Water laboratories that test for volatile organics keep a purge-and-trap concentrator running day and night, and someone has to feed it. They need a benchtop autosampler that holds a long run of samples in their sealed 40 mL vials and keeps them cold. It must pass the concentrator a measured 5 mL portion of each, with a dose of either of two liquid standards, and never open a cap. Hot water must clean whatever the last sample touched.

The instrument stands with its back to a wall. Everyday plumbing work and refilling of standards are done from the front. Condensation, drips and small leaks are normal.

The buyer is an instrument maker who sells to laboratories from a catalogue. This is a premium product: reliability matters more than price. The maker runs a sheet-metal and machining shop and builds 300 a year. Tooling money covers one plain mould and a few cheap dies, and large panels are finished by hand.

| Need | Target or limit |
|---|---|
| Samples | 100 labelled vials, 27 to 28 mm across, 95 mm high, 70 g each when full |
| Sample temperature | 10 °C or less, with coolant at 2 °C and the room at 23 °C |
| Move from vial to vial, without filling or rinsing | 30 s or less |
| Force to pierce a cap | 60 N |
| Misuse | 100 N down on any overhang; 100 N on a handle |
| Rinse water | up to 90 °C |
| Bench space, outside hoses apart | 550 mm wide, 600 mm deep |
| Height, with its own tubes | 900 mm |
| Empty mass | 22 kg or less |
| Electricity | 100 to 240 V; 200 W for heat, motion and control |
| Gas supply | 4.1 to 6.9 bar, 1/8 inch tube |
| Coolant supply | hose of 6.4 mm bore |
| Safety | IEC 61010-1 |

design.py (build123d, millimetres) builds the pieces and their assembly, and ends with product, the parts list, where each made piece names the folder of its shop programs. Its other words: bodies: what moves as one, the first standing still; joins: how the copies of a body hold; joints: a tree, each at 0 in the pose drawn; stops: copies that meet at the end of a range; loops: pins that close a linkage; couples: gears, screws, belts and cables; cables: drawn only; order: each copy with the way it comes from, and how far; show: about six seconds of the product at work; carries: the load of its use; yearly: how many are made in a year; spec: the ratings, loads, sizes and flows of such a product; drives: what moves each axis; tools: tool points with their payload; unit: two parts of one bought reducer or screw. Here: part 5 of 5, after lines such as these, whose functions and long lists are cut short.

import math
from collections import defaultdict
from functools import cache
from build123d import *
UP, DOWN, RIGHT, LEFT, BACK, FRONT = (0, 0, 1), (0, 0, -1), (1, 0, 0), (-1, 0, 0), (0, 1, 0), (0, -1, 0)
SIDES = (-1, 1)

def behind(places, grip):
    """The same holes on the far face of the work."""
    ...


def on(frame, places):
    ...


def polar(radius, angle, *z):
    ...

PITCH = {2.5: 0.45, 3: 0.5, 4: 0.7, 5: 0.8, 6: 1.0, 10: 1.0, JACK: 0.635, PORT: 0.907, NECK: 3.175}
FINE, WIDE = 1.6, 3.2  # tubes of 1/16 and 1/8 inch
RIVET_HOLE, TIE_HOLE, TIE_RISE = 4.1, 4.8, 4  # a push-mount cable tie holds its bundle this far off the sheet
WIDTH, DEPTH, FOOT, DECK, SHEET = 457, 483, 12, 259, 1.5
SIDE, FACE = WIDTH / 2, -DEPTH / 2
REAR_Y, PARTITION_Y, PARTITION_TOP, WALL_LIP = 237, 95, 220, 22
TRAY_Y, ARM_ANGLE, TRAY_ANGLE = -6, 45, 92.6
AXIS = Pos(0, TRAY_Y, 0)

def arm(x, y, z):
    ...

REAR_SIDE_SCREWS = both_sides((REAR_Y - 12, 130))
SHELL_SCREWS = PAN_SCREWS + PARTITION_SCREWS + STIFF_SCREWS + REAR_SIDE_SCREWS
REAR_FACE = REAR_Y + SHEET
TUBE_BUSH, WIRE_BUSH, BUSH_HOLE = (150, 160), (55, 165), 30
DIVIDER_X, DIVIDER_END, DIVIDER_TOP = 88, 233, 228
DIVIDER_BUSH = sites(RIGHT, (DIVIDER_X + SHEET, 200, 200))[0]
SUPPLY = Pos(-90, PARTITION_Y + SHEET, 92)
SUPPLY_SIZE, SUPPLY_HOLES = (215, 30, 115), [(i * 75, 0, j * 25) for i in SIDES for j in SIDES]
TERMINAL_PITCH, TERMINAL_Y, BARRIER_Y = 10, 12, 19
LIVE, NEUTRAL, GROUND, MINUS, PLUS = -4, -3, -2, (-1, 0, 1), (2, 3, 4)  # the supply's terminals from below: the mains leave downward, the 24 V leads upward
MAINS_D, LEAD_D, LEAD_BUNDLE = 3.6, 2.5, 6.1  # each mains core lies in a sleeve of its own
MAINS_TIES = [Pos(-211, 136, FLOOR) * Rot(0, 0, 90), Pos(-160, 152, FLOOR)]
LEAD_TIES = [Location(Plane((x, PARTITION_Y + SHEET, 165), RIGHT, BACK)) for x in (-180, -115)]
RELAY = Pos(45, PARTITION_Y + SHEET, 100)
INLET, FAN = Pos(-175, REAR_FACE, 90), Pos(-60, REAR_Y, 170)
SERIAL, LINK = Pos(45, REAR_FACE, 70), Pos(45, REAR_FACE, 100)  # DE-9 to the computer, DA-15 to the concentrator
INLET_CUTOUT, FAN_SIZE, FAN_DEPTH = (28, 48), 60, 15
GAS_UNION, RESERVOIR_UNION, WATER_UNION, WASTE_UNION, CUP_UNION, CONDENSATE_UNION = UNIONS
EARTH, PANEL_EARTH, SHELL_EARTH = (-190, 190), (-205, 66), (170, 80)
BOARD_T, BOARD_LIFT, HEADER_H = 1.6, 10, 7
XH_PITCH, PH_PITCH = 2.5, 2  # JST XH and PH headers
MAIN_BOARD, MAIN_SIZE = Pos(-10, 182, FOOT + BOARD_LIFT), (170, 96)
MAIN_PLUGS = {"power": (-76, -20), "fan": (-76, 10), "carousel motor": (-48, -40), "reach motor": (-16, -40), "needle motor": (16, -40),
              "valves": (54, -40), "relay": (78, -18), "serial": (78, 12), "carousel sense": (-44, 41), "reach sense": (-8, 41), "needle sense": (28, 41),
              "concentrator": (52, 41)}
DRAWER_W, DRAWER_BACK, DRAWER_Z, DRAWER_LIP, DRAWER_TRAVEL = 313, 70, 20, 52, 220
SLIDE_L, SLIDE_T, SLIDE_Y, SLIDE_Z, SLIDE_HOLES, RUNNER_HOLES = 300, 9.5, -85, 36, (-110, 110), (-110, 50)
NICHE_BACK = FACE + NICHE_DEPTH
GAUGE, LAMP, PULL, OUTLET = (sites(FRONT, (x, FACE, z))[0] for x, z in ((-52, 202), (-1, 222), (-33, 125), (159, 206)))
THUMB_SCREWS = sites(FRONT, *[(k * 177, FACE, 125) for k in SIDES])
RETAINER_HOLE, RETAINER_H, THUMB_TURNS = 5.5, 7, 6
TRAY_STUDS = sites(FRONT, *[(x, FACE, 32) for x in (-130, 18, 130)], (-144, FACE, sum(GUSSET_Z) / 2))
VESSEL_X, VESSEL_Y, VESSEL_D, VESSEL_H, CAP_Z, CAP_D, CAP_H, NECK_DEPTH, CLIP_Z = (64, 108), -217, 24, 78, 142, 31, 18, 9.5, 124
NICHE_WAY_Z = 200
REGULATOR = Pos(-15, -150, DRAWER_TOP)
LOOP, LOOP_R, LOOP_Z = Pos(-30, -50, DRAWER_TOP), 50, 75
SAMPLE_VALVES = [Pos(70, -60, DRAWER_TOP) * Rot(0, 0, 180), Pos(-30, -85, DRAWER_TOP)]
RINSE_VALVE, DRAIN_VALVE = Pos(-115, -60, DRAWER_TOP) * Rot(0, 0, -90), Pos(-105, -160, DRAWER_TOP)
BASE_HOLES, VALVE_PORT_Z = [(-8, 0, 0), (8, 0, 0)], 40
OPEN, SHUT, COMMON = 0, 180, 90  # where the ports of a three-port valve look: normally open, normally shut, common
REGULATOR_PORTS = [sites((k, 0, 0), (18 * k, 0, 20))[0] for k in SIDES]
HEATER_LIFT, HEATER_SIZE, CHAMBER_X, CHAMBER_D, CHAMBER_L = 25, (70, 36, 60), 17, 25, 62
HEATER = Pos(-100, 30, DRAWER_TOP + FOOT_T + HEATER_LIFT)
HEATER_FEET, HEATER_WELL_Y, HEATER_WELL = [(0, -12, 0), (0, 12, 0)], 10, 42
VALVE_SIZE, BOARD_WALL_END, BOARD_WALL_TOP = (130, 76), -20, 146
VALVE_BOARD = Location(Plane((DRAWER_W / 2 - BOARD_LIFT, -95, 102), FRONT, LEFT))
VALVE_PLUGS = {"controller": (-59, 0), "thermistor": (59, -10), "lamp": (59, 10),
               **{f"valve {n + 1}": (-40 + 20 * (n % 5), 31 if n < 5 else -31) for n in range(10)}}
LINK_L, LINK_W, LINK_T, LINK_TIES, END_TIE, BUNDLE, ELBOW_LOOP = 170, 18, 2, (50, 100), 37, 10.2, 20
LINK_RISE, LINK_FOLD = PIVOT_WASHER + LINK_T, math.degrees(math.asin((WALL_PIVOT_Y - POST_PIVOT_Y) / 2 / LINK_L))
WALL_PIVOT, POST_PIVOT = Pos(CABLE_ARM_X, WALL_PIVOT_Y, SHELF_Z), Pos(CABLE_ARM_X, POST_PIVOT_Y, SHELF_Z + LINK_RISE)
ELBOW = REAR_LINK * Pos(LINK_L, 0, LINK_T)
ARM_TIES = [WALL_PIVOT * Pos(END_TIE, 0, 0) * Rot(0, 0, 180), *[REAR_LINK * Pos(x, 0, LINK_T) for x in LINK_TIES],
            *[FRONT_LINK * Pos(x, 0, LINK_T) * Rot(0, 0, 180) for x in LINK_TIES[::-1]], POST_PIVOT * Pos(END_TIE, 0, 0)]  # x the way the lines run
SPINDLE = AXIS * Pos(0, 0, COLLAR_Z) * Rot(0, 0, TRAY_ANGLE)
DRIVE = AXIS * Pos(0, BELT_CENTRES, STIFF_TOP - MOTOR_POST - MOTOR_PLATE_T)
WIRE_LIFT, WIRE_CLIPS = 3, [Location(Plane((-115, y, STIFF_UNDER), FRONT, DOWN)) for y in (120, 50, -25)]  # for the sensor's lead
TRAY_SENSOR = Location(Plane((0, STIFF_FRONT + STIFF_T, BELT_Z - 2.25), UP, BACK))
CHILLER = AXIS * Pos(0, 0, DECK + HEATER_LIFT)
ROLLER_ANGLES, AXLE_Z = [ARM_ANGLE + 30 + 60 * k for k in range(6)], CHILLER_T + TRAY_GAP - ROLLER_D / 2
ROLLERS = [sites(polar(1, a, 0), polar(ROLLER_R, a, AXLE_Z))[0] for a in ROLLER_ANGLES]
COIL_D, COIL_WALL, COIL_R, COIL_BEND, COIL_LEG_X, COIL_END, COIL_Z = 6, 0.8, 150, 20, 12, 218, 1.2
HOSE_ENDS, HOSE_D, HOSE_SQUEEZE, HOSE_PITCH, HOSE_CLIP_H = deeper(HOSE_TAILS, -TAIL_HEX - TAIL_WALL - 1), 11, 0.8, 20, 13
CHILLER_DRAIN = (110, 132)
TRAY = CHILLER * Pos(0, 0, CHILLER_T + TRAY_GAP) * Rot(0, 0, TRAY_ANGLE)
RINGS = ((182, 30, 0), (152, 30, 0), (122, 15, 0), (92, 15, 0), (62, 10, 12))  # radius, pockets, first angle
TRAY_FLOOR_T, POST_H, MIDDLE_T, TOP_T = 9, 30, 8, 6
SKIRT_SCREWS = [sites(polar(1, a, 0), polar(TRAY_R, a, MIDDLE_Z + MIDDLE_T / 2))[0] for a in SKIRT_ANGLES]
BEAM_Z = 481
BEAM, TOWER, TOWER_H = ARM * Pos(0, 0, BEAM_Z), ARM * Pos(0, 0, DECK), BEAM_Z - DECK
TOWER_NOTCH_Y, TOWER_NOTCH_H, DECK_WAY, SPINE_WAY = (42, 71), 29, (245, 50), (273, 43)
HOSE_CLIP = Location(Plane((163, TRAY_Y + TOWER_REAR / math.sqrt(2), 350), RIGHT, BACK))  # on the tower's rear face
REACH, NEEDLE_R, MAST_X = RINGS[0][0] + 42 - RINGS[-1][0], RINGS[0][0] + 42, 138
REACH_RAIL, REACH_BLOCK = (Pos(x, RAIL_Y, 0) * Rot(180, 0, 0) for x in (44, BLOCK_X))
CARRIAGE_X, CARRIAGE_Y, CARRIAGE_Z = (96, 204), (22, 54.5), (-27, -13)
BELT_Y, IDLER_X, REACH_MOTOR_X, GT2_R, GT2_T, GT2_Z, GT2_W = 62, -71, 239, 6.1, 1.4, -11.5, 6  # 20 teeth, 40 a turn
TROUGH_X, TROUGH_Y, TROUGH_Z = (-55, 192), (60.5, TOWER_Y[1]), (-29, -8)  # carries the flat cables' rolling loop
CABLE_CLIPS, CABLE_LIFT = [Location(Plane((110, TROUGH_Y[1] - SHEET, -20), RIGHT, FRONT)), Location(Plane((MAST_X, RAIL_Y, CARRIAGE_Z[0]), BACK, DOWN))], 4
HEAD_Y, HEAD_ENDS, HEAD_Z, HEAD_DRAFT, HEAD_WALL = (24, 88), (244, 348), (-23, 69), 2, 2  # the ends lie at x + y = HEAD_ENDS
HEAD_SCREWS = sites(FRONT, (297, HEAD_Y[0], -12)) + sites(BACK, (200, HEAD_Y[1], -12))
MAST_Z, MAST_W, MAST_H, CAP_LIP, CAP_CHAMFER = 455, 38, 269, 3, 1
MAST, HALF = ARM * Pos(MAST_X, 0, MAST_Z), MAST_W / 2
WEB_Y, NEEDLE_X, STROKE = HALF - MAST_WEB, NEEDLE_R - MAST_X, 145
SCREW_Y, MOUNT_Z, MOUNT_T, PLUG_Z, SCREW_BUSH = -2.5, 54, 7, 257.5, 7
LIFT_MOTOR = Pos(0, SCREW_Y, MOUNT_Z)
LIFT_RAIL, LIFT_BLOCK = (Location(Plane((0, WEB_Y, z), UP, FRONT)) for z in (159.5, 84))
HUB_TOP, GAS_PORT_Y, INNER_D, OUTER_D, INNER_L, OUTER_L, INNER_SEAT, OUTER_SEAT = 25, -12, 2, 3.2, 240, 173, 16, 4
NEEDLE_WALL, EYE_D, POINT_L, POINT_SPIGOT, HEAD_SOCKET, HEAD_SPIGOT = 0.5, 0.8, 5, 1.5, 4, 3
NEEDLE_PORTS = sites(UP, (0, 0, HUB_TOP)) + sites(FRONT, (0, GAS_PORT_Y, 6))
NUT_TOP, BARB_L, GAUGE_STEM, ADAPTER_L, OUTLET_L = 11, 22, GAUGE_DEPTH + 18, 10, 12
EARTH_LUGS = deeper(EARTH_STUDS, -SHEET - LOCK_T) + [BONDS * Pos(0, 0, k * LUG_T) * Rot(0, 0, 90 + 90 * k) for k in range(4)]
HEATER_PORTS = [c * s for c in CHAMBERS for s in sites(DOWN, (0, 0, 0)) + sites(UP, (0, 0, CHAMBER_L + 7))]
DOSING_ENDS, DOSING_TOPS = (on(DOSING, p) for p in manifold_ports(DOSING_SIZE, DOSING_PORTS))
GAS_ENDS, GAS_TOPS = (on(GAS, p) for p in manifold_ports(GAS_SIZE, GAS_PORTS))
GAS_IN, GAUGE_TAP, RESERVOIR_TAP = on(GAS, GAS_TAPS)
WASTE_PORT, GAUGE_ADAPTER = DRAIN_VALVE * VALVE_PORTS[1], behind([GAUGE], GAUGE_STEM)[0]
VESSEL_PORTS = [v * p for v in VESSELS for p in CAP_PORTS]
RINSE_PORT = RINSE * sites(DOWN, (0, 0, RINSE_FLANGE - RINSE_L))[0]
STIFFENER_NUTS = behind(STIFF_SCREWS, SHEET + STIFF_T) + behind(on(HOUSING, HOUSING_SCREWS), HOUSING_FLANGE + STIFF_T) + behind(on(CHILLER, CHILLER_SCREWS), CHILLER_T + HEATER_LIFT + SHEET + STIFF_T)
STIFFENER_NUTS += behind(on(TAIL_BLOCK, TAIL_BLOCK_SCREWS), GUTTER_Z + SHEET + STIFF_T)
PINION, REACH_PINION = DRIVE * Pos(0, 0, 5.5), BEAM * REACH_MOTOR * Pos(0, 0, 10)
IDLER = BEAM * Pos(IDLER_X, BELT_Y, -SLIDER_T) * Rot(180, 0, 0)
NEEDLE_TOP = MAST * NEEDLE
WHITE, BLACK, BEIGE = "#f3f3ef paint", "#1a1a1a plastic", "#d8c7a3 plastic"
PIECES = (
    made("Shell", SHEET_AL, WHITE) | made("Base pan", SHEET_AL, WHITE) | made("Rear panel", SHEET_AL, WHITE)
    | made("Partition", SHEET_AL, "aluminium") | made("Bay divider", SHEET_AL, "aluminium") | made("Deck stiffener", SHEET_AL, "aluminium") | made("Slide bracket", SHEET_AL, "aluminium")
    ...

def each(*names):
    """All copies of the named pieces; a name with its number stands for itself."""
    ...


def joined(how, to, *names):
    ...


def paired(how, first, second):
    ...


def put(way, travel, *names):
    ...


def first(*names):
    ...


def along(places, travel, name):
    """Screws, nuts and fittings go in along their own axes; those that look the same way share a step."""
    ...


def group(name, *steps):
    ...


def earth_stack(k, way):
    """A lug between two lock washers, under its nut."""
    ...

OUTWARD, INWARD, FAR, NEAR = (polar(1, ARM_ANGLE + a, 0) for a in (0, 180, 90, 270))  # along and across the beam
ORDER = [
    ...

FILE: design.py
    put(FRONT, 340, "@drawer"), *[{"put": pair, "path": [[x, 0, 0], [0, 0, 250]]} for pair, x in ((each("Drawer screw")[:2], 8), (each("Drawer screw")[2:], -42))],
    group("rear link", first("Rear link"), put(DOWN, 10, "Pivot nut-2"), put(UP, 20, *each("Link tie")[:2])), group("front link", first("Front link"), put(UP, 20, *each("Link tie")[2:])),
    put(UP, 110, "Pivot washer-1", "Pivot washer-3"), put(UP, 110, "@rear link"), put(UP, 110, "Pivot washer-2"), put(UP, 110, "@front link"), put(UP, 110, "Pivot screw"),
    group("niche", first("Vessel niche"), put(BACK, 10, "Niche nut"), put(LEFT, 15, "Niche standoff")),
    group("front", first("Drawer front"), put(FRONT, 12, "Front stud"), put(FRONT, 15, "Thumb screw retainer", "Thumb screw"), put(FRONT, 30, "Drawer pull", "Power lamp", "Outlet union"), put(BACK, 15, "Outlet nut"),
          put(FRONT, 50, "Gauge case", "Gauge dial", "Gauge pointer", "Gauge lens"), put(BACK, 50, "Gauge clamp"), put(BACK, 25, "Gauge nut"), put(BACK, 15, "Gauge adapter"), put(BACK, 15, "Gauge fitting"),
          put(BACK, 20, "@niche"), put(BACK, 12, *each("Front nut")[len(TRAY_STUDS):]), put(FRONT, 60, "Niche grommet"), put(FRONT, 60, "Vessel clip"), put(FRONT, 60, "Clip screw")),
    put(FRONT, 80, "@front"), {"put": each("Front nut")[:len(TRAY_STUDS)], "path": [[0, 12, 0], [0, 0, 12], [0, 45, 0], [0, 0, 250]]}, put(RIGHT, 15, "Niche screw"),
    *[step for k in (1, 2) for step in (
        group(f"vessel {k}", first(f"Vessel cap-{k}"), put(UP, 15, f"Vessel fitting-{2 * k - 1}", f"Vessel fitting-{2 * k}"), put(DOWN, 15, f"Vessel seal-{k}"), put(DOWN, 15, f"Standard vessel-{k}")),
        put(FRONT, 60, f"@vessel {k}"))],

    group("spindle", first("Spindle"), put(DOWN, 80, "Bearing outer ring-2", "Bearing inner ring-2"), put(DOWN, 70, "Inner spacer", "Bearing spacer"),
          put(DOWN, 50, "Bearing outer ring-1", "Bearing inner ring-1")),  # pressed by the inner rings
    group("spindle unit", first("Spindle housing"), put(UP, 85, "@spindle"), put(UP, 45, "Circlip")),
    group("wheel", first("Spindle pulley"), put(DOWN, 20, "Code wheel"), put(DOWN, 20, "Code wheel screw")),
    group("carousel motor", first("Carousel motor", "Carousel rotor"), put(UP, 30, "Motor plate"), put(UP, 30, "Carousel motor screw"), put(UP, 30, "Carousel pinion"), put(RIGHT, 12, "Pinion set screw")),
    group("shell", first("Shell"), put(LEFT, 15, "Earth stud-3"), *earth_stack(3, RIGHT), put(DOWN, 15, "Eave seal")),
    group("deck", first("Deck stiffener"), *along(STIFFENER_NUTS, 10, "Stiffener nut"), put(UP, 30, "Motor standoff"), put(DOWN, 45, "Wire clip"), put(UP, 50, "@spindle unit"), put(UP, 45, "Housing screw"),
          put(DOWN, 45, "@wheel"), put(polar(1, TRAY_ANGLE, 0), 15, "Spindle set screw"), {"put": ["Carousel belt-1"], "in_place": "wound"},
          put(RIGHT, 60, "Carousel home sensor"), put(FRONT, 15, "Carousel sensor screw"), {"put": each("Carousel sensor nut"), "path": [[0, 4, 0], [70, 0, 0], [0, 0, -60]]},
          put(DOWN, 40, "@carousel motor"), put(DOWN, 20, "Motor plate screw"),
          {"put": ["@shell"], "path": [[0, 0, 90], [0, -520, 0]]}, put(UP, 15, "Tower grommet"), put(UP, 30, "Tower"), put(DOWN, 30, "Tower foot screw")),
    put(UP, 260, "@deck"), *along(SHELL_SCREWS[:-2], 15, "Shell screw"),
    put(UP, 15, "Deck grommet"), put(UP, 250, "Insulation"), put(UP, 250, "Drip mat"), put(UP, 45, "Chiller standoff", "Drain barb"), put(UP, 250, "Chiller rim"),
    *[group(f"roller {k}", first(f"Roller axle-{k}"), put(polar(1, a, 0), 12, f"Roller inner ring-{k}", f"Roller outer ring-{k}")) for k, a in enumerate(ROLLER_ANGLES, 1)],
    group("chiller", first("Chiller plate"), put(DOWN, 15, "Coolant tube"), *[put(UP, 15, f"@roller {k + 1}") for k in range(len(ROLLERS))]),
    put(UP, 250, "@chiller"), put(UP, 45, "Chiller screw"),
    group("tails", first("Tail block"), put(FRONT, 50, "Hose tail")), put(BACK, 60, "@tails"), put(UP, 40, "Tail block screw"),
    put(BACK, 30, "Hose end"), put(BACK, 30, "Hose clamp"), put(BACK, 20, "Hose clip"), put(BACK, 20, "Hose clip screw"),
    put(UP, 40, "Drive hub"), put(polar(1, TRAY_ANGLE + 90, 0), 35, "Cross pin"), put(UP, 30, "Drive pin"),
    group("rinse station", first("Rinse cup"), put(DOWN, 15, "Rinse fitting"), put(DOWN, 120, "Rinse bracket"), put(DOWN, 120, "Rinse cup screw"), put(UP, 110, "Rinse well")),
    put(NEAR, 80, "@rinse station"), put(NEAR, 80, "Rinse bracket screw"),

    group("idler", first("Idler slider"), put(DOWN, 20, "Idler", "Idler race"), put(DOWN, 20, "Idler screw")),
    group("carriage", first("Reach carriage"), put(NEAR, 20, "Mast dowel")), group("needle arm", first("Needle arm"), put(NEAR, 20, "Needle dowel")),
    group("lift motor", first("Needle motor", "Lead screw"), put(UP, 220, "Motor mount"), put(UP, 220, "Needle motor screw"), put(UP, 200, "@needle arm"), put(UP, 180, "Lead nut"), put(UP, 170, "Lead nut screw")),
    group("mast cap", first("Mast cap"), put(DOWN, 12, "Screw bush", "Top buffer", "Needle home sensor"), put(DOWN, 20, "Needle sensor screw")),
    group("inner needle", first("Inner needle"), put(DOWN, 10, "Needle point"), put(UP, 15, "Needle head")),
    group("needle", first("Needle hub"), put(UP, 260, "@inner needle"), put(DOWN, 250, "Outer needle"), *along(on(NEEDLE_TOP, NEEDLE_PORTS), 15, "Needle fitting")),
    group("guide", first("Guide holder"), put(DOWN, 40, "Needle guide"), put(NEAR, 15, "Guide set screw")),
    group("arm", first("Beam spine"), put(DOWN, 40, "Reach rail", "Sensor spacer"), put(DOWN, 40, "Reach home sensor"), put(DOWN, 40, "Reach rail screw", "Reach sensor screw"), put(INWARD, 260, "Reach block"),
          put(UP, 15, "Spine grommet"), put(UP, 35, "Reach motor", "Reach rotor"), put(DOWN, 40, "Reach motor screw"), put(DOWN, 30, "Reach pulley"), put(OUTWARD, 15, "Pulley set screw"),
          put(DOWN, 40, "End block"), put(UP, 20, "End block screw"), put(OUTWARD, 3, "Buffer-1"), put(DOWN, 40, "@idler"), put(DOWN, 35, "Slider screw"), put(INWARD, 25, "Tension screw"),
          {"put": ["Reach belt-1"], "in_place": "wound"}, put(DOWN, 40, "@carriage"), put(DOWN, 25, "Carriage screw"), put(DOWN, 35, "Belt clamp"), put(FAR, 40, "Belt clamp screw"),
          group("trough", first("Cable trough"), put(NEAR, 30, "Cable clip-1")), put(DOWN, 30, "@trough"), put(NEAR, 70, "Trough screw"), put(DOWN, 10, "Cable clip-2"),
          put(NEAR, 30, "Guide arm"), put(NEAR, 40, "Mast spine"), put(NEAR, 30, "Mast screw"), put(NEAR, 30, "Needle rail"), put(NEAR, 30, "Needle rail screw"), put(UP, 220, "Needle block"),
          put(NEAR, 50, "@lift motor"), put(FAR, 15, "Mount screw"), put(NEAR, 25, "Needle arm screw"), put(UP, 30, "@mast cap"), put(FAR, 10, "Mast plate"), put(FAR, 15, "Mast cap screw"),
          put(NEAR, 40, "@needle"), put(NEAR, 20, "Needle screw"), put(DOWN, 200, "@guide"), put(FAR, 15, "Holder screw"),  # tightened with the guide centred on the needle
          put(NEAR, 50, "Mast cover"), put(INWARD, 12, "Mast cover screw")),
    put(INWARD, 10, "Buffer-2"), put(UP, 200, "@arm"), put(UP, 70, "Tower top screw"),
    put(UP, 260, "Beam cover"), put(INWARD, 15, "Beam end screw", "End plug"), put(FAR, 12, "Beam cover screw"),
    put(UP, 120, "Head cover"), *along(on(BEAM, HEAD_SCREWS), 12, "Head screw"), put(UP, 15, "Head grommet"),

    # The rear bay stays open until the arm's cables and the drains are connected
    group("rear panel", first("Rear panel"), *along(behind(REAR_SIDE_SCREWS, 0), 10, "Rear panel nut"), put(BACK, 40, "Mains inlet", "Bulkhead union", "Water union", "Reservoir union", "Bulkhead barb"),
          put(FRONT, 30, "Serial socket", "Concentrator socket", "Fan", "Union nut"), put(BACK, 15, "Screw lock", "Fan screw", "Earth stud-2"), *earth_stack(2, FRONT)),
    {"put": ["@rear panel"], "path": [[0, 0, -10], [0, 60, 0]]}, put(BACK, 15, "Rear screw"), *[put((k, 0, 0), 15, c) for k, c in zip(SIDES, each("Shell screw")[-2:])],

    group("tray", first("Tray floor"), put(UP, 20, "Tray hub", "Tray post"), put(DOWN, 20, "Tray hub screw", "Tray floor screw"), put(UP, 20, "Tray middle"), put(UP, 25, "Tray post screw"),
          put(UP, 20, "Tray pillar"), put(UP, 20, "Tray top"), put(UP, 80, "Tray skirt"), *along(on(TRAY, SKIRT_SCREWS), 10, "Skirt washer"), *along(on(TRAY, SKIRT_SCREWS), 20, "Skirt screw")),
    group("knob", first("Tray knob"), put(DOWN, 25, "Knob sleeve")),
    {"put": ["@tray"], "path": [[0, 0, 40], [-450, -450, 0]]}, put(UP, 45, "@knob"),
]

JOINS = [
    *joined("press", "Base pan-1", "Pan nut", "Controller standoff", "Earth stud-1"), *joined("press", "Partition-1", "Partition nut"), *joined("press", "Shell-1", "Earth stud-3"), *joined("press", "Rear panel-1", "Rear panel nut", "Earth stud-2"),
    *joined("press", "Deck stiffener-1", "Stiffener nut", "Motor standoff"), *joined("press", "Drawer front-1", "Front stud", "Thumb screw retainer"), *joined("press", "Vessel niche-1", "Niche nut", "Niche standoff"),
    *joined("press", "Drawer tray-1", "Valve board standoff", "Drawer nut"), *joined("snap", "Drawer front-1", "Drawer pull", "Power lamp"), *joined("snap", "Rear panel-1", "Mains inlet"),
    *[[nut, sheet, "press"] for nut, sheet in zip(each("Pivot nut"), each("Link shelf", "Rear link", "Link post"))],
    *[[tie, sheet, "snap"] for tie, sheet in zip(each("Anchor tie", "Link tie"), each("Link shelf", "Link post", "Rear link", "Rear link", "Front link", "Front link"))],
    *joined("snap", "Base pan-1", "Mains tie"), ["Terminal cover-1", "Power supply-1", "snap"],
    *joined("snap", "Partition-1", "Partition grommet", "Lead tie"), *joined("snap", "Vessel niche-1", "Niche grommet"), *joined("snap", "Deck stiffener-1", "Deck grommet", "Tower grommet"),
    ["End plug-1", "Beam cover-1", "snap"], ["Head grommet-1", "Head cover-1", "snap"], ["Spine grommet-1", "Beam spine-1", "snap"], ["Divider grommet-1", "Bay divider-1", "snap"],
    *paired("press", "Roller inner ring", "Roller axle"), *joined("glue", "Chiller plate-1", "Roller axle"),  # retaining compound
    ["Rinse well-1", "Rinse cup-1", "rests"], *joined("press", "Reach carriage-1", "Mast dowel"), *joined("press", "Needle arm-1", "Needle dowel"),
    *joined("press", "Gauge case-1", "Gauge lens", "Gauge dial"), ["Gauge pointer-1", "Gauge dial-1", "press"], *paired("clamp", "Vessel clip", "Standard vessel"), *joined("snap", "Sample loop-1", "Loop clip"),
    *paired("weld", "Chamber lid", "Heater chamber"),  # TIG, all round
    *joined("glue", "Heater block-1", *each("Heater jacket")[:-1]), ["Heater jacket-4", "Heater jacket-3", "glue"],  # silicone
    *joined("press", "Spindle-1", "Bearing inner ring", "Cross pin"), *joined("press", "Drive hub-1", "Cross pin", "Drive pin"),
    *joined("glue", "Insulation-1", "Shell", "Drip mat"), *joined("glue", "Drip mat-1", "Chiller rim", "Drain barb"),  # silicone
    ["Coolant tube-1", "Chiller plate-1", "glue"],  # thermal epoxy
    *joined("crimp", "Coolant tube-1", "Hose tail"),  # its nut swages the olive onto the tube
    *paired("clamp", "Hose clamp", "Hose end"), *paired("press", "Hose end", "Hose tail"),
    *joined("glue", "Tray top-1", "Tray skirt", "Tray pillar"), *joined("glue", "Tray middle-1", "Tray pillar"),  # solvent cement
    ["Buffer-1", "End block-1", "glue"], ["Buffer-2", "Tower-1", "glue"], *joined("glue", "Mast cap-1", "Top buffer"), ["Cable clip-1", "Cable trough-1", "glue"], ["Cable clip-2", "Reach carriage-1", "glue"],  # self-adhesive
    ["Eave seal-1", "Shell-1", "glue"], *joined("glue", "Deck stiffener-1", "Wire clip"),  # self-adhesive
    ["Screw bush-1", "Mast cap-1", "press"],
    *joined("weld", "Inner needle-1", "Needle point", "Needle head"), *joined("weld", "Needle hub-1", "Needle head", "Outer needle"),  # laser, all round: the tubes keep their temper
    ["Outer needle-1", "Inner needle-1", "crimp"],  # the swaged tip
]

BODIES = {
    "frame": ["Base pan-1"],
    "carousel": each("Spindle", "Bearing inner ring", "Inner spacer", "Spindle pulley", "Spindle set screw", "Code wheel", "Code wheel screw", "Drive hub", "Cross pin", "Drive pin"),
    "tray": each("Tray floor", "Tray hub", "Tray hub screw", "Tray post", "Tray floor screw", "Tray middle", "Tray post screw", "Tray pillar", "Tray top", "Tray skirt", "Skirt washer", "Skirt screw"),
    "tray knob": each("Tray knob", "Knob sleeve"),
    **{f"roller {k}": [ring] for k, ring in enumerate(each("Roller outer ring"), 1)},
    "carousel rotor": each("Carousel rotor", "Carousel pinion", "Pinion set screw"),
    "reach rotor": each("Reach rotor", "Reach pulley", "Pulley set screw"),
    "idler": each("Idler"),
    "mast": each("Reach block", "Reach carriage", "Carriage screw", "Belt clamp", "Belt clamp screw", "Mast spine", "Guide arm", "Mast screw", "Needle rail", "Needle rail screw", "Motor mount", "Mount screw",
                 "Needle motor", "Needle motor screw", "Mast cap", "Screw bush", "Top buffer", "Mast cap screw", "Needle home sensor", "Needle sensor screw", "Mast cover", "Mast cover screw", "Guide holder",
                 "Holder screw", "Needle guide", "Guide set screw", "Mast dowel", "Mast plate", "Cable clip-2"),
    "lead screw": each("Lead screw"),
    "needle": each("Needle block", "Needle arm", "Needle arm screw", "Lead nut", "Lead nut screw", "Needle hub", "Needle head", "Inner needle", "Needle point", "Outer needle",
                   "Needle dowel", "Needle screw", "Needle fitting"),
    "drawer": each("Slide runner", "Drawer tray", "Drawer screw", "Drawer front", "Front stud", "Front nut", "Drawer pull", "Power lamp", "Outlet union", "Outlet nut", "Gauge case", "Gauge dial", "Gauge pointer",
                   "Gauge lens", "Gauge clamp", "Gauge nut", "Vessel niche", "Niche nut", "Niche standoff", "Niche screw", "Niche grommet", "Vessel clip", "Clip screw", "Standard vessel", "Vessel seal", "Vessel cap", "Vessel fitting", "Regulator",
                   "Regulator knob", "Sample valve", "Rinse valve", "Drain valve", "Valve screw", "Dosing manifold", "Dosing valve", "Gas manifold", "Gas valve", "Manifold fitting", "Gas fitting", "Manifold screw", "Loop clip",
                   "Loop screw", "Sample loop", "Heater standoff", "Heater block", "Heater screw", "Heater chamber", "Chamber lid", "Chamber set screw", "Heater fitting", "Heater cartridge",
                   "Heater cut-out", "Heater jacket", "Valve board standoff", "Valve board", "Valve board screw", "Shield spacer", "Splash shield", "Thumb screw retainer", "Gauge adapter",
                   "Gauge fitting", "Regulator fitting", "Valve fitting", "Waste fitting", "Relief valve", "Gallery plug", "Loop fitting", "Cartridge screw", "Heater plate", "Manifold plate", "Plate screw", "Drawer nut",
                   "Link post", "Post rivet", "Pivot nut-3", "Pivot washer-3", "Pivot screw-3", "Anchor tie-2"),
    "rear link": each("Rear link", "Pivot nut-2", "Pivot washer-2", "Pivot screw-2", "Link tie-1", "Link tie-2"),
    "front link": each("Front link", "Link tie-3", "Link tie-4"),
    "left thumb screw": ["Thumb screw-1"],
    "right thumb screw": ["Thumb screw-2"],
}


def joint(name, kind, parent, child, place, axis, **more):
    return {"name": name, "type": kind, "on": parent, "moves": child, "at": tuple(place.position), "axis": axis, **more}


UNDONE, KNOB_UNDONE, TRAY_LIFT = 360 * THUMB_TURNS, 3600, 38
JOINTS = [
    joint("carousel", "hinge", "frame", "carousel", SPINDLE, UP),  # it comes to each pocket from the same side, which takes up the drive pin's play
    *[joint(f"roller {k}", "hinge", "frame", f"roller {k}", CHILLER * place, polar(1, a, 0)) for k, (place, a) in enumerate(zip(ROLLERS, ROLLER_ANGLES), 1)],  # they idle under the tray
    joint("reach", "slide", "frame", "mast", BEAM * REACH_BLOCK, INWARD, range=[0, REACH], after={"needle": STROKE}),
    joint("needle", "slide", "mast", "needle", MAST * LIFT_BLOCK, UP, range=[0, STROKE]),
    joint("tray knob", "screw", "carousel", "tray knob", TRAY, UP, pitch=PITCH[6], range=[0, KNOB_UNDONE], comes_out=True),
    joint("tray", "slide", "carousel", "tray", TRAY, UP, range=[0, TRAY_LIFT], after={"tray knob": KNOB_UNDONE}, comes_out=True, holds_by="hand"),
    joint("carousel rotor", "hinge", "frame", "carousel rotor", DRIVE, UP),
    joint("reach rotor", "hinge", "frame", "reach rotor", REACH_PINION, UP),
    joint("idler", "hinge", "frame", "idler", IDLER, UP),
    joint("lead screw", "hinge", "mast", "lead screw", MAST * LIFT_MOTOR, UP),
    joint("drawer", "slide", "frame", "drawer", Pos(0, SLIDE_Y, SLIDE_Z), FRONT, range=[0, DRAWER_TRAVEL], after={"left thumb screw": UNDONE, "right thumb screw": UNDONE}),
    joint("rear link", "hinge", "frame", "rear link", WALL_PIVOT, UP),
    joint("front link", "hinge", "rear link", "front link", ELBOW, UP),
    *[joint(name, "screw", "drawer", name, place, FRONT, pitch=PITCH[4], range=[0, UNDONE]) for name, place in zip(("left thumb screw", "right thumb screw"), THUMB_SCREWS)],
]


def out(place, distance=0):
    return (place * Pos(0, 0, distance)).position


def at(frame, *points):
    return [(frame * Pos(*p)).position for p in points]


def run(body, radius, *corners):
    """Straight runs from corner to corner, with bends of that radius."""
    corners = [Vector(c) for c in corners]
    ways = [(b - a).normalized() for a, b in zip(corners, corners[1:])]
    points = [(corners[0], ways[0])]
    for corner, before, after in zip(corners[1:], ways, ways[1:]):
        lead = radius * math.tan(math.radians(before.get_angle(after)) / 2)
        points += [(corner - before * lead, before), (corner + after * lead, after)]
    points.append((corners[-1], ways[-1]))
    points = [p for p, q in zip(points, [None] + points) if not q or (p[0] - q[0]).length > 0.5]
    return [[body, tuple(p), tuple(w)] for p, w in points]


def free(body, *points):
    """A free curve through points with their directions."""
    return [[body, tuple(p), tuple(Vector(w).normalized())] for p, w in points]


def cable(d, finish, *stretches):
    return {"d": d, "finish": finish, "through": [p for s in stretches for p in s]}


def lead(d, finish, body, *corners):
    return cable(d, finish, run(body, 3.3 * d, *corners))


def pair(pins, ends, body, *corners, pitch=XH_PITCH):
    """A red and a black core, side by side along the header's pins and then along the part's terminals."""
    steps = [Vector(pins) * pitch] * 2 + [Vector(ends) * XH_PITCH] * (len(corners) - 2)
    return [lead(1.2, finish, body, *[Vector(c) + s * k / 2 for c, s in zip(corners, steps)]) for k, finish in zip(SIDES, ("red plastic", "black plastic"))]


def plug(name, rise=0):
    frame, spot = (MAIN_BOARD, MAIN_PLUGS[name]) if name in MAIN_PLUGS else (VALVE_BOARD, VALVE_PLUGS[name])
    return at(frame, (*spot, BOARD_T + HEADER_H + rise))[0]


def level(point, z):
    return Vector(point.X, point.Y, z)


def bight(start, end, z):
    return level(start, z), level(end, z)


def terminal(k, distance=0):
    """A wire leaves its screw sideways, between the barriers and under the cover."""
    return at(SUPPLY, (4.5 - SUPPLY_SIZE[0] / 2 - distance, TERMINAL_Y + 1.5, TERMINAL_PITCH * k))[0]


def mains_core(k, side, finish, pin):
    """Down from its terminal, through the ties on the pan's floor and in a bight to the inlet."""
    first, second = (at(tie, (0, side * MAINS_D / 2, TIE_RISE + MAINS_D))[0] for tie in MAINS_TIES)
    drop, far, y = Vector(first.X, terminal(k).Y, first.Z), -113 - 3 * side, pin.Y - 29 + 4 * side
    return lead(MAINS_D, finish, "frame", terminal(k), level(drop, terminal(k).Z), drop, (first.X, second.Y, first.Z), (far, second.Y, first.Z), (far, y, 63 - 3 * side), (pin.X, y, pin.Z), pin)


def supply_lead(k, lane, x):
    """Up from its terminal, and through the ties on the partition as far as x."""
    rise, tied = terminal(k, 11 + 3 * lane), (LEAD_TIES[0] * Pos(0, 0, TIE_RISE + LEAD_BUNDLE / 2) * Rot(90 * lane - 45, 0, 0) * Pos(0, (LEAD_BUNDLE - LEAD_D) / 2, 0)).position
    return [terminal(k), rise, level(rise, 135), (rise.X, tied.Y, tied.Z), (x, tied.Y, tied.Z)]


def relay(i, j, distance=0):
    return at(RELAY, (14 * i, 26 + distance, 12 * j))[0]


def valve_port(valve, angle, distance=0):
    return at(valve, polar(16 + NUT_TOP + distance, angle, VALVE_PORT_Z))[0]


def way(bush, lane, y):
    """A lane through one of the partition's grommets."""
    x, z = polar(7, 60 * lane)
    return Vector(bush[0] + x, y, bush[1] + z)


def cable_arm(d, bush, lane, angle, onward):
    """From the partition's grommet through the six ties, over the pivots and round a loop at the elbow; `angle` is the line's place in the bundle."""
    left, up = polar((BUNDLE - d) / 2, angle)
    over = lambda frame, rise=0: (at(frame, (0, left, up + rise + TIE_RISE + BUNDLE / 2))[0], frame.x_axis.direction)
    start, rear_1, rear_2, front_1, front_2, end = map(over, ARM_TIES)
    loop = [over(Pos(ELBOW.position + Vector(ELBOW_LOOP - 5, 0, 0)) * Rot(0, 0, 180 + 90 * k) * Pos(0, -ELBOW_LOOP, 0), rise) for k, rise in enumerate((0, 2, LINK_RISE))]
    mouth = way(bush, lane, PARTITION_Y - 2)
    return (run("frame", 3.1 * d, way(bush, lane, PARTITION_Y + 2), mouth, (mouth.X, start[0].Y, start[0].Z), start[0])
            + free("rear link", over(WALL_PIVOT * Rot(0, 0, 180 + LINK_FOLD / 2), LINK_RISE + 1), rear_1, rear_2, *loop[:2])
            + free("front link", loop[2], front_1, front_2, over(POST_PIVOT * Rot(0, 0, -LINK_FOLD / 2), LINK_RISE + 1))
            + run("drawer", 3.3 * d, end[0], *onward(end[0])))


def riser(x, y, *below):
    """Down the tower from under the spine, and through the deck."""
    return [*at(BEAM, (DECK_WAY[0] + x, DECK_WAY[1] + y, -90)), arm(DECK_WAY[0] + x, DECK_WAY[1] + y, below[0])]


def to_tower(name, z, lane, x, y):
    """From the controller, high through the divider's grommet, and up the tower."""
    across, up = polar(7, 72 * lane)
    _, y_bush, z_bush = DIVIDER_BUSH.position + Vector(0, across, up)
    return [plug(name), level(plug(name), z), (DIVIDER_X - 25, y_bush, z), (DIVIDER_X - 25, y_bush, z_bush), (DIVIDER_X + 20, y_bush, z_bush), *riser(x, y, z_bush)[::-1]]


def flat_cable(k, name):
    """To the mast: through a clip, on edge round a rolling bend in the trough, through the clip under the carriage and up into the motor."""
    rise, under, fixed, rolling = BEAM_Z - 20 + k, BEAM_Z + CARRIAGE_Z[0] - CABLE_LIFT, TROUGH_Y[1] - SHEET - CABLE_LIFT, TROUGH_Y[0] + 2
    x, edge = MAST_X + 2 * k, TROUGH_Y[0] - 2.5
    return cable(1, "white plastic", run("frame", 4, *to_tower(name, 120 + 2 * k, 2.5 + k / 2, -6, 2 * k),
                                         arm(DECK_WAY[0] - 6, DECK_WAY[1] + 2 * k, rise - 10), arm(216, 66, rise), arm(204, 66, rise), arm(185, fixed, rise), arm(45, fixed, rise)),
                 run("mast", 4, arm(45, rolling, rise), arm(x - 25, rolling, rise), arm(x - 10, edge, rise), arm(x, edge, under), arm(x, 3, under), arm(x, 3, MAST_Z)))


def valve_lead(n, end):
    """Up between the board and its shield, and over the shield's edge."""
    start = plug(f"valve {n}")
    rise = Vector(start.X - 5 - n / 2, start.Y, BOARD_WALL_TOP + n)
    return pair(BACK, BACK, "drawer", start, level(rise, start.Z), rise, level(end, rise.Z), end)


def needle_tube(port, side, lane, angle, finish, arch, onward):
    """From the needle in a free arch to the head's grommet, down the tower and along the cable arm into the drawer."""
    x, y = SPINE_WAY[0] + 1.1 * side, SPINE_WAY[1]
    through = way(TUBE_BUSH, lane, 130)
    down = riser(8, 3 * side, through.Z)
    return cable(FINE, finish, free("needle", (out(port, NUT_TOP), port.z_axis.direction), *arch),
                 run("frame", 8, *at(BEAM, (x, y, HEAD_Z[1] + 8), (x, y, -30)), *down, through, way(TUBE_BUSH, lane, PARTITION_Y + 5)), cable_arm(FINE, TUBE_BUSH, lane, angle, onward))


def into_drawer(d, finish, bush, lane, angle, behind, onward):
    """From the rear bay through the partition and along the cable arm into the drawer."""
    return cable(d, finish, run("frame", 3.3 * d, *behind, way(bush, lane, PARTITION_Y + 5)), cable_arm(d, bush, lane, angle, onward))


def supply_tube(d, union, lane, angle, onward):
    """It hangs in a bight, so that the rear panel can be laid back."""
    start, end = out(union, -8 - union.position.Z / 3), way(TUBE_BUSH, lane, 116)
    return into_drawer(d, PTFE, TUBE_BUSH, lane, angle, [out(union, -14), start, *bight(start - Vector(16, 0, 0), end, 20 + 3 * lane), end], onward)


def turn_off(x, *corners):
    """Straight on from the drawer's tie as far as x, and then by the corners."""
    return lambda tie: [(x, tie.Y, tie.Z), *corners]


def hose(k, finish):
    """Coolant: up behind the tray and down the right side to the bench. It passes behind the tower through a clip, clear of the tray, not before it"""
    start, held = out(HOSE_ENDS[k > 0], 20), at(HOSE_CLIP, (0, k * HOSE_PITCH / 2, (HOSE_D - HOSE_SQUEEZE) / 2))[0]
    side = SIDE + 75 + 6 * k
    return cable(HOSE_D, finish, run("frame", 35, start, start + Vector(0, 42, 0), (start.X + 62, start.Y + 36, held.Z), (held.X - 55, held.Y, held.Z), (held.X + 62, held.Y, held.Z),
                                     (side - 15, 170, held.Z - 85), (side, 150, 150), (side, 150, HOSE_D / 2), (side, 230, HOSE_D / 2)))


def cap_tube(n, lane, end):
    """Gas ends in the cap; the standard is drawn from the vessel's floor."""
    start, x = out(VESSEL_PORTS[n], 5 - CAP_H - VESSEL_H if n % 2 else NUT_TOP), VESSEL_X[n // 2] + 1.5 - 3 * (n % 2)
    return lead(FINE, PTFE, "drawer", start, level(start, NICHE_WAY_Z - 8), (x, NICHE_BACK - 8, NICHE_WAY_Z), (x, NICHE_BACK + 18, NICHE_WAY_Z), level(end, 150 + lane), end)


WIRE, PEEK, PTFE = "black rubber", BEIGE, "white plastic"
VALVE_A, VALVE_B = SAMPLE_VALVES
REGULATOR_IN, REGULATOR_OUT = on(REGULATOR, REGULATOR_PORTS)
GAS_OUT, DOSE_IN = [out(p, 48) for p in GAS_TOPS], [out(p, 40) for p in DOSING_TOPS]

COILS = [at(v, (0, 0, 48))[0] for v in (VALVE_A, VALVE_B, RINSE_VALVE, DRAIN_VALVE)] + [at(p, (4, 0, 32))[0] for p in DOSING_TOPS] + [at(p, (6.5, 0, 40))[0] for p in GAS_TOPS]
CARTRIDGE, CUT_OUT = at(HEATER, (0, -HEATER_WELL_Y, HEATER_SIZE[2] + 3), (0, HEATER_WELL_Y, HEATER_SIZE[2] + 14))
MAINS = [Vector(INLET.position.X + x, REAR_FACE - 30, INLET.position.Z - 15) for x in (-8, 0, 8)]
INLET_LUG, PANEL_LUG, SHELL_LUG, PANEL_BOND, SHELL_BOND, SUPPLY_BOND, MINUS_BOND = (at(lug, (16, 0, 2))[0] for lug in EARTH_LUGS)
FAN_LEAD, SERIAL_LEAD, LINK_LEAD = at(FAN, (-20, -FAN_DEPTH - 12, -27), (-20, -FAN_DEPTH, -27)), at(SERIAL, (0, -36, 0), (0, -12, 0)), at(LINK, (0, -24, 0), (0, -12, 0))
REACH_ENCODER, TRAY_ENCODER = at(BEAM, (REACH_MOTOR_X + 16.8, BELT_Y, 53))[0], at(DRIVE, (0, 16.9, -55))[0]

# Rails: mains 100 to 240 V, 5 A fuse and switch in the inlet -> supply; the switch cuts all drives, and gas, water and drain are shut.
#   24 V, 8 A from the supply: heater 4.2 A (plus -> relay -> cut-out -> cartridge -> minus), controller 3.5 A (three drivers, fan, valve board 0.7 A).
#   5 V, 1 A from the controller's converter: processor, encoders, home sensors, relay input, valve board logic.
# The drivers are set to 1.4 A peak, which gives the 1 A windings their full torque in microsteps.
# Carousel motor: driver A1, plug "carousel motor"; its encoder and home sensor: plug "carousel sense".
# Reach motor: driver A2, plug "reach motor"; its encoder and home sensor: plug "reach sense"; both up the tower.
# Needle motor: driver A3, plug "needle motor"; its encoder and home sensor: plug "needle sense"; two flat cables to the mast.
#   It runs free at 40 mm/s and pierces at 15; on the Tr6x2 screw 65 N take 0.056 N m and 95 N take 0.082 N m. A stall, seen by the encoder, halts it.
# Ten valves, the lamp and the heater's thermistor: valve board, on plug "valves". Fan: plug "fan". RS-232: plug "serial".
# The concentrator's ready and bake contacts, and the isolated output that starts its purge: plug "concentrator".
# No lead fits a header of another pin-out. Controller: fan XH 2, relay PH 2, serial XH 3, motors XH 4, sense XH 5, concentrator XH 6, valves XH 7, power VH 2.
#   Valve board: valves XH 2, thermistor PH 2, lamp XH 3, controller XH 7.
# Earth: inlet -> the pan's stud -> supply, rear panel, shell and the minus of the 24 V rail, each wire in a lug of its own.
# Live and neutral are sleeved and tied to the pan's floor; the 24 V leads leave the covered terminals upward, and are tied to the partition.
# The wires and tubes to the rear panel lie in bights, so that it can be laid back.
# The 1/16 inch lines have a bore of 1.0: at 1 bar the rinse brings 33 mL/min or more, of which the well's bleed passes 11.
CABLES = [
    mains_core(LIVE, -1, "brown plastic", MAINS[0]), mains_core(NEUTRAL, 1, "blue plastic", MAINS[1]),
    lead(2.5, "green plastic", "frame", MAINS[2], MAINS[2] + Vector(0, -15, 0), *bight(MAINS[2] + Vector(0, -15, 0), INLET_LUG + Vector(35, 0, 0), 190), INLET_LUG + Vector(35, 0, 0), INLET_LUG),
    lead(2.5, "green plastic", "frame", PANEL_LUG, level(PANEL_LUG, 32), (-210, 214, 32), *bight(Vector(-210, 214, 32), PANEL_BOND + Vector(0, 14, 0), 150), PANEL_BOND + Vector(0, 14, 0), PANEL_BOND),
    lead(2.5, "green plastic", "frame", SUPPLY_BOND, SUPPLY_BOND + Vector(0, -10, 0), (EARTH[0], 164, 55), terminal(GROUND, 13) + Vector(0, 25, 0), terminal(GROUND, 13), terminal(GROUND)),
    lead(2.5, "green plastic", "frame", MINUS_BOND, MINUS_BOND + Vector(12, 0, 0), (-162, 190, 45), (-170, 155, 50), terminal(MINUS[0], 13) + Vector(0, 25, 0), terminal(MINUS[0], 13), terminal(MINUS[0])),
    lead(2.5, "green plastic", "frame", SHELL_LUG, level(SHELL_LUG, 52), (-217, EARTH[1], 42), SHELL_BOND + Vector(-11, 0, 0), SHELL_BOND),
    *[lead(LEAD_D, finish, "frame", *supply_lead(k, lane, pin.X - 6), level(pin, z), pin)
      for k, lane, z, finish, pin in ((MINUS[2], 2, 165, "black plastic", plug("power") + Vector(0, 2, 0)), (PLUS[0], 1, 155, "red plastic", plug("power") + Vector(0, -2, 0)))],
    lead(LEAD_D, "red plastic", "frame", *supply_lead(PLUS[1], 0, relay(-1, 1).X), level(relay(-1, 1, 18), 166), relay(-1, 1, 18), relay(-1, 1)),
    into_drawer(LEAD_D, "orange plastic", WIRE_BUSH, 1, 112, [relay(1, 1), relay(1, 1, 18), way(WIRE_BUSH, 1, 140)],
                turn_off(42, (42, -14, 178), (42, -14, 150), (-100, -14, 150), level(CUT_OUT, 150), CUT_OUT)),
    lead(2, "orange plastic", "drawer", CUT_OUT, CUT_OUT + Vector(0, 0, 14), level(CARTRIDGE, CUT_OUT.Z + 14), CARTRIDGE),
    into_drawer(LEAD_D, "black plastic", WIRE_BUSH, 5, 248, [*supply_lead(MINUS[1], 3, -15), (-3, 116, 166), (18, 116, 158), way(WIRE_BUSH, 5, 116)],
                turn_off(44, (44, 0, 146), (30, -14, 146), (-102, -14, 146), level(CARTRIDGE - Vector(2, 0, 0), 146), CARTRIDGE - Vector(2, 0, 0))),
    *[lead(1.2, finish, "frame", pin, level(pin, relay(k, -1).Z), relay(k, -1, 18), relay(k, -1))
      for k, finish, pin in ((-1, "red plastic", plug("relay") - Vector(0, PH_PITCH / 2, 0)), (1, "black plastic", plug("relay") + Vector(0, PH_PITCH / 2, 0)))],
    *pair(BACK, RIGHT, "frame", plug("fan"), *bight(plug("fan"), FAN_LEAD[0], 200), *FAN_LEAD),
    lead(3, "grey plastic", "frame", plug("serial"), *bight(plug("serial"), SERIAL_LEAD[0], 150), *SERIAL_LEAD),
    lead(3, "grey plastic", "frame", plug("concentrator"), level(plug("concentrator"), 45), (18, 215, 58), *bight(Vector(18, 215, 0), LINK_LEAD[0], 160), *LINK_LEAD),
    into_drawer(5, "grey plastic", WIRE_BUSH, 3, 180, [plug("valves"), level(plug("valves"), 165), way(WIRE_BUSH, 3, 115)], turn_off(62, level(plug("controller", 40), 135), plug("controller", 40), plug("controller"))),
    lead(4, WIRE, "frame", plug("carousel motor"), level(plug("carousel motor"), 190), at(DRIVE, (-21.15, 0, -39.5))[0]),
    lead(3, "grey plastic", "frame", plug("carousel sense"), level(plug("carousel sense"), 100), (0, 195, TRAY_ENCODER.Z), TRAY_ENCODER),
    lead(2, "grey plastic", "frame", plug("carousel sense"), level(plug("carousel sense"), 60), (-115, 180, 130), *at(WIRE_CLIPS[0], (-25, 0, WIRE_LIFT)), *at(WIRE_CLIPS[-1], (37, 0, WIRE_LIFT)),
         (-30, -65, 230), at(TRAY_SENSOR, (-4.5, 3.2, 6))[0]),
    lead(4, WIRE, "frame", *to_tower("reach motor", 135, 0, 4, -6), *at(BEAM, (SPINE_WAY[0] - 1, SPINE_WAY[1] - 4, -35), (SPINE_WAY[0] - 1, SPINE_WAY[1] - 4, 15), (276, 48, 38), (REACH_MOTOR_X + 21, 52, 38))),
    lead(3, "grey plastic", "frame", *to_tower("reach sense", 140, 1, 4, 7), *at(BEAM, (SPINE_WAY[0] - 1, SPINE_WAY[1] + 4, -35), (SPINE_WAY[0] - 1, SPINE_WAY[1] + 4, 53)), REACH_ENCODER),
    lead(1.6, "grey plastic", "frame", *to_tower("reach sense", 130, 4, -3, -8), *at(BEAM, (222, 46, -40), (222, 46, -9), (199.2, 45.5, -9))),
    flat_cable(1, "needle motor"), flat_cable(-1, "needle sense"),
    lead(1.2, "grey plastic", "mast", *at(MAST, (-11.3, SCREW_Y, 4), (-16.2, SCREW_Y, 4), (-16.2, SCREW_Y, 200), (-16.2, -13.7, 230), (-16.2, -13.7, 247), (-6.5, -13.7, 247))),
    *[core for n, end in enumerate(COILS, 1) for core in valve_lead(n, end)],
    *pair(UP, BACK, "drawer", plug("thermistor"), plug("thermistor", 7), (130, -172, 92), (110, -172, 125), (90, -110, 142), level(CARTRIDGE, 142), CARTRIDGE, pitch=PH_PITCH),
    *pair(UP, UP, "drawer", plug("lamp"), plug("lamp", 7), (130, -176, 112), (110, -176, 160), (0, -170, 200), out(LAMP, -35), out(LAMP, -16), pitch=2 * XH_PITCH),

    # Gas: union -> regulator -> manifold -> gauge, relief valve and the water reservoir; its valves feed the outer needle, the sweep and the two vessels
    supply_tube(WIDE, GAS_UNION, 3, 27.5, turn_off(58, (58, 0, 192), level(out(REGULATOR_IN, 32), 175) + Vector(0, 30, 0), level(out(REGULATOR_IN, 32), 130), out(REGULATOR_IN, 32), out(REGULATOR_IN, NUT_TOP))),
    lead(WIDE, PTFE, "drawer", out(REGULATOR_OUT, NUT_TOP), out(REGULATOR_OUT, 22), (36, -30, 41.5), out(GAS_IN, 32), out(GAS_IN, NUT_TOP)),
    lead(FINE, PTFE, "drawer", out(GAUGE_TAP, NUT_TOP), out(GAUGE_TAP, 22), level(out(GAUGE_TAP, 22), 205), out(GAUGE_ADAPTER, 48), out(GAUGE_ADAPTER, ADAPTER_L + NUT_TOP)),
    supply_tube(FINE, RESERVOIR_UNION, 5, -62, turn_off(42, (50, 18, 155), (88, 16, 125), level(out(RESERVOIR_TAP, 22), 105), out(RESERVOIR_TAP, 22), out(RESERVOIR_TAP, NUT_TOP))),
    needle_tube(NEEDLE_TOP * NEEDLE_PORTS[1], -1, 1, 62, "#3f6b55 plastic", [((232, 130, 545), (1, 0.1, 0.7)), ((260, 160, 610), (0, 0.4, 1)), ((212, 205, 681), (-1, 0.4, 0)), ((170, 217, 610), (-0.2, 0, -1))],
                turn_off(40, (45, 36, 178), level(GAS_OUT[0], 140), GAS_OUT[0])),
    lead(FINE, PTFE, "drawer", GAS_OUT[1], level(GAS_OUT[1], 130), (50, 0, 130), level(valve_port(RINSE_VALVE, OPEN, 7), 130), valve_port(RINSE_VALVE, OPEN, 7), valve_port(RINSE_VALVE, OPEN)),
    cap_tube(0, -15, GAS_OUT[2]), cap_tube(2, -11, GAS_OUT[3]),
    # Fill, valves A and B at rest: inner needle -> A -> dosing manifold -> loop -> B -> drain valve -> waste
    needle_tube(NEEDLE_TOP * NEEDLE_PORTS[0], 1, 2, 83, PEEK, [((143, 155, 670), (-0.1, 0.1, 1)), ((166, 180, 760), (1, 0.8, 0)), ((196, 207, 690), (-0.1, 0.2, -1))],
                turn_off(34, (34, 0, 186), level(valve_port(VALVE_A, OPEN, 9), 175), valve_port(VALVE_A, OPEN, 9), valve_port(VALVE_A, OPEN))),
    lead(FINE, PEEK, "drawer", valve_port(VALVE_A, COMMON), valve_port(VALVE_A, COMMON, 10), (109, -105, 45), out(DOSING_ENDS[1], 22), out(DOSING_ENDS[1], NUT_TOP)),
    lead(WIDE, PEEK, "drawer", out(DOSING_ENDS[0], NUT_TOP), out(DOSING_ENDS[0], 24), level(out(DOSING_ENDS[0], 24), 125), *at(LOOP, polar(LOOP_R, -45, LOOP_Z + 28.5), polar(LOOP_R, -45, LOOP_Z + 12.8))),
    lead(WIDE, PEEK, "drawer", *at(LOOP, polar(LOOP_R, 90, LOOP_Z), polar(LOOP_R, 90, VALVE_PORT_Z)), valve_port(VALVE_B, COMMON)),
    cap_tube(1, 0, DOSE_IN[0]), cap_tube(3, 0, DOSE_IN[1]),
    lead(FINE, PEEK, "drawer", valve_port(VALVE_B, OPEN), valve_port(VALVE_B, OPEN, 11), (8, -120, 61.5), (-71, -120, 61.5), valve_port(DRAIN_VALVE, 0, 7), valve_port(DRAIN_VALVE, 0)),
    supply_tube(WIDE, WASTE_UNION, 0, -27.5, turn_off(58, (58, 9, 138), (50, -20, 136), level(valve_port(DRAIN_VALVE, 180, 11), 122), valve_port(DRAIN_VALVE, 180, 11), valve_port(DRAIN_VALVE, 180))),
    # Transfer, A and B switched: sweep gas -> rinse valve at rest -> B -> loop -> dosing manifold -> A -> outlet to the concentrator
    lead(FINE, PEEK, "drawer", valve_port(RINSE_VALVE, COMMON), valve_port(RINSE_VALVE, COMMON, 5), valve_port(VALVE_B, SHUT, 8), valve_port(VALVE_B, SHUT)),
    lead(FINE, PEEK, "drawer", valve_port(VALVE_A, SHUT), valve_port(VALVE_A, SHUT, 13), level(valve_port(VALVE_A, SHUT, 13), 190), out(OUTLET, -75), out(OUTLET, -OUTLET_L)),
    # Outside, the line lies loose on the deck and hangs in a bight beside the cabinet on its way to the concentrator; the drawer draws on that bight
    cable(FINE, PEEK, free("drawer", (out(OUTLET, 2), FRONT), ((135, -275, 240), (-0.8, 0, 0.6)), ((0, -245, 268), (-1, 0.4, 0)), ((-150, -165, 261), (-1, 0.9, 0)), ((-SIDE, -70, 261), (-1, 1, 0)),
                           ((-SIDE - 14, -50, 200), DOWN)), free("frame", ((-SIDE - 14, -20, 70), BACK), ((-SIDE - 14, 10, 200), UP))),
    # Rinse, the rinse valve and B switched: union -> first and second chamber -> rinse valve -> B -> loop -> A -> needle -> well -> cup; cup and chiller drain by themselves
    # The water comes from a closed reservoir beside the machine, which the reservoir union holds at the regulated pressure; its gas cushion takes up the heater's expansion
    supply_tube(FINE, WATER_UNION, 4, -83, turn_off(39, (39, 5, 135), (25, -9, 135), (-117, -9, 135), (-117, -9, 27), level(out(HEATER_PORTS[0]), 27), out(HEATER_PORTS[0], NUT_TOP))),
    lead(FINE, PEEK, "drawer", out(HEATER_PORTS[1], NUT_TOP), out(HEATER_PORTS[1], 22), (-83, 64, 139.5), (-83, 64, 27), level(out(HEATER_PORTS[2]), 27), out(HEATER_PORTS[2], NUT_TOP)),
    lead(FINE, PEEK, "drawer", out(HEATER_PORTS[3], NUT_TOP), out(HEATER_PORTS[3], 22), (-115, -22, 139.5), valve_port(RINSE_VALVE, SHUT, 11), valve_port(RINSE_VALVE, SHUT)),
    lead(WIDE, PTFE, "frame", out(RINSE_PORT, NUT_TOP), level(out(RINSE_PORT), out(CUP_UNION).Z), out(CUP_UNION, -40), out(CUP_UNION, -14)),
    lead(10, "grey plastic", "frame", *at(AXIS, (*CHILLER_DRAIN, DECK - 16), (*CHILLER_DRAIN, 140)), out(CONDENSATE_UNION, -BARB_L - 50), out(CONDENSATE_UNION, -BARB_L)),
    hose(-1, "dark grey rubber"), hose(1, "#9fb0c0 plastic"),
]

COOLANT = [tuple(p) for p in at(CHILLER, *[(k * COIL_LEG_X, COIL_END - 2, COIL_Z) for k in SIDES])]
FLOWS = [{"of": "water", "bar": 1, "in": COOLANT[0], "out": COOLANT[1], "bore": 4},
         {"of": "water", "bar": 2, "in": tuple(out(DOSING_ENDS[1], 8)), "out": tuple(out(DOSING_ENDS[0], 8)), "bore": 1},
         {"of": "air", "bar": 2, "in": tuple(out(GAS_IN, 8)), "out": tuple(out(GAUGE_TAP, 8)), "bore": 1}]
DEEP, CLEAR_OF_CAPS = 6, 110  # the needle's eyes stop over 20 above the vial's floor, clear of sediment
product = {
    "name": "Purge-and-trap autosampler",
    "yearly": 300,
    "pieces": PIECES,
    "bodies": BODIES,
    "joins": JOINS,
    "joints": JOINTS,
    "stops": [{"joint": "drawer", "at": 0, "between": ["Drawer front-1", "Base pan-1"]}, {"joint": "drawer", "at": DRAWER_TRAVEL, "between": ["Slide runner-1", "Slide channel-1"]}],
    "loops": [{"between": ["front link", "drawer"], "at": tuple(POST_PIVOT.position), "axis": UP}],
    "couples": [
        {"follows": "carousel rotor", "drive": "carousel", "between": ["Carousel pinion-1", "Spindle pulley-1"], "belt": "Carousel belt-1"},
        {"follows": "reach rotor", "drive": "reach", "ratio": -360 / 40, "between": ["Reach pulley-1", "Belt clamp-1"], "belt": "Reach belt-1"},
        {"follows": "idler", "drive": "reach rotor", "between": ["Idler-1", "Reach pulley-1"], "belt": "Reach belt-1"},
        {"follows": "lead screw", "drive": "needle", "ratio": -360 / 2, "between": ["Lead screw-1", "Lead nut-1"], "unit": True},
    ],
    "drives": [
        {"joint": "carousel", "by": ["Carousel motor-1", "Carousel rotor-1"], "rated": 1.8, "peak": 2.5, "speed": 45},
        {"joint": "reach", "by": ["Reach motor-1", "Reach rotor-1"], "rated": 30, "peak": 50, "speed": 80},
        {"joint": "needle", "by": ["Needle motor-1", "Lead screw-1"], "rated": 65, "peak": 95, "speed": 40},
    ],
    "tools": [{"on": "Tray floor-1", "at": tuple((TRAY * Pos(0, 0, TRAY_FLOOR_T)).position), "payload_kg": 7},
              {"on": "Needle point-1", "at": tuple((NEEDLE_TOP * Pos(0, 0, INNER_SEAT - INNER_L - POINT_L)).position), "payload_kg": 0.07}],
    "carries": [{"on": ["Tray floor-1"], "newtons": 70}],
    "cables": CABLES,
    "order": ORDER,
    "show": [
        {"move": {"needle": CLEAR_OF_CAPS}, "seconds": 2.8},
        {"move": {"reach": NEEDLE_R - RINGS[2][0], "carousel": ARM_ANGLE - TRAY_ANGLE + 120}, "seconds": 1.7},
        {"move": {"needle": DEEP}, "seconds": 2.8},
    ],
    "spec": {"size": [WIDTH, DEPTH, MAST_Z + MAST_H], "grams": 17700, "volts": 230, "watts": 200, "hot": dict.fromkeys(each("Heater cartridge", "Heater cut-out", "Heater fitting"), 90),
             "flows": FLOWS,
             "loads": [{"on": "Needle hub-1", "newtons": 60, "way": UP}, {"on": "End block-1", "newtons": 100, "way": DOWN}, {"on": "Drawer pull-1", "newtons": 100, "way": FRONT}]},
}
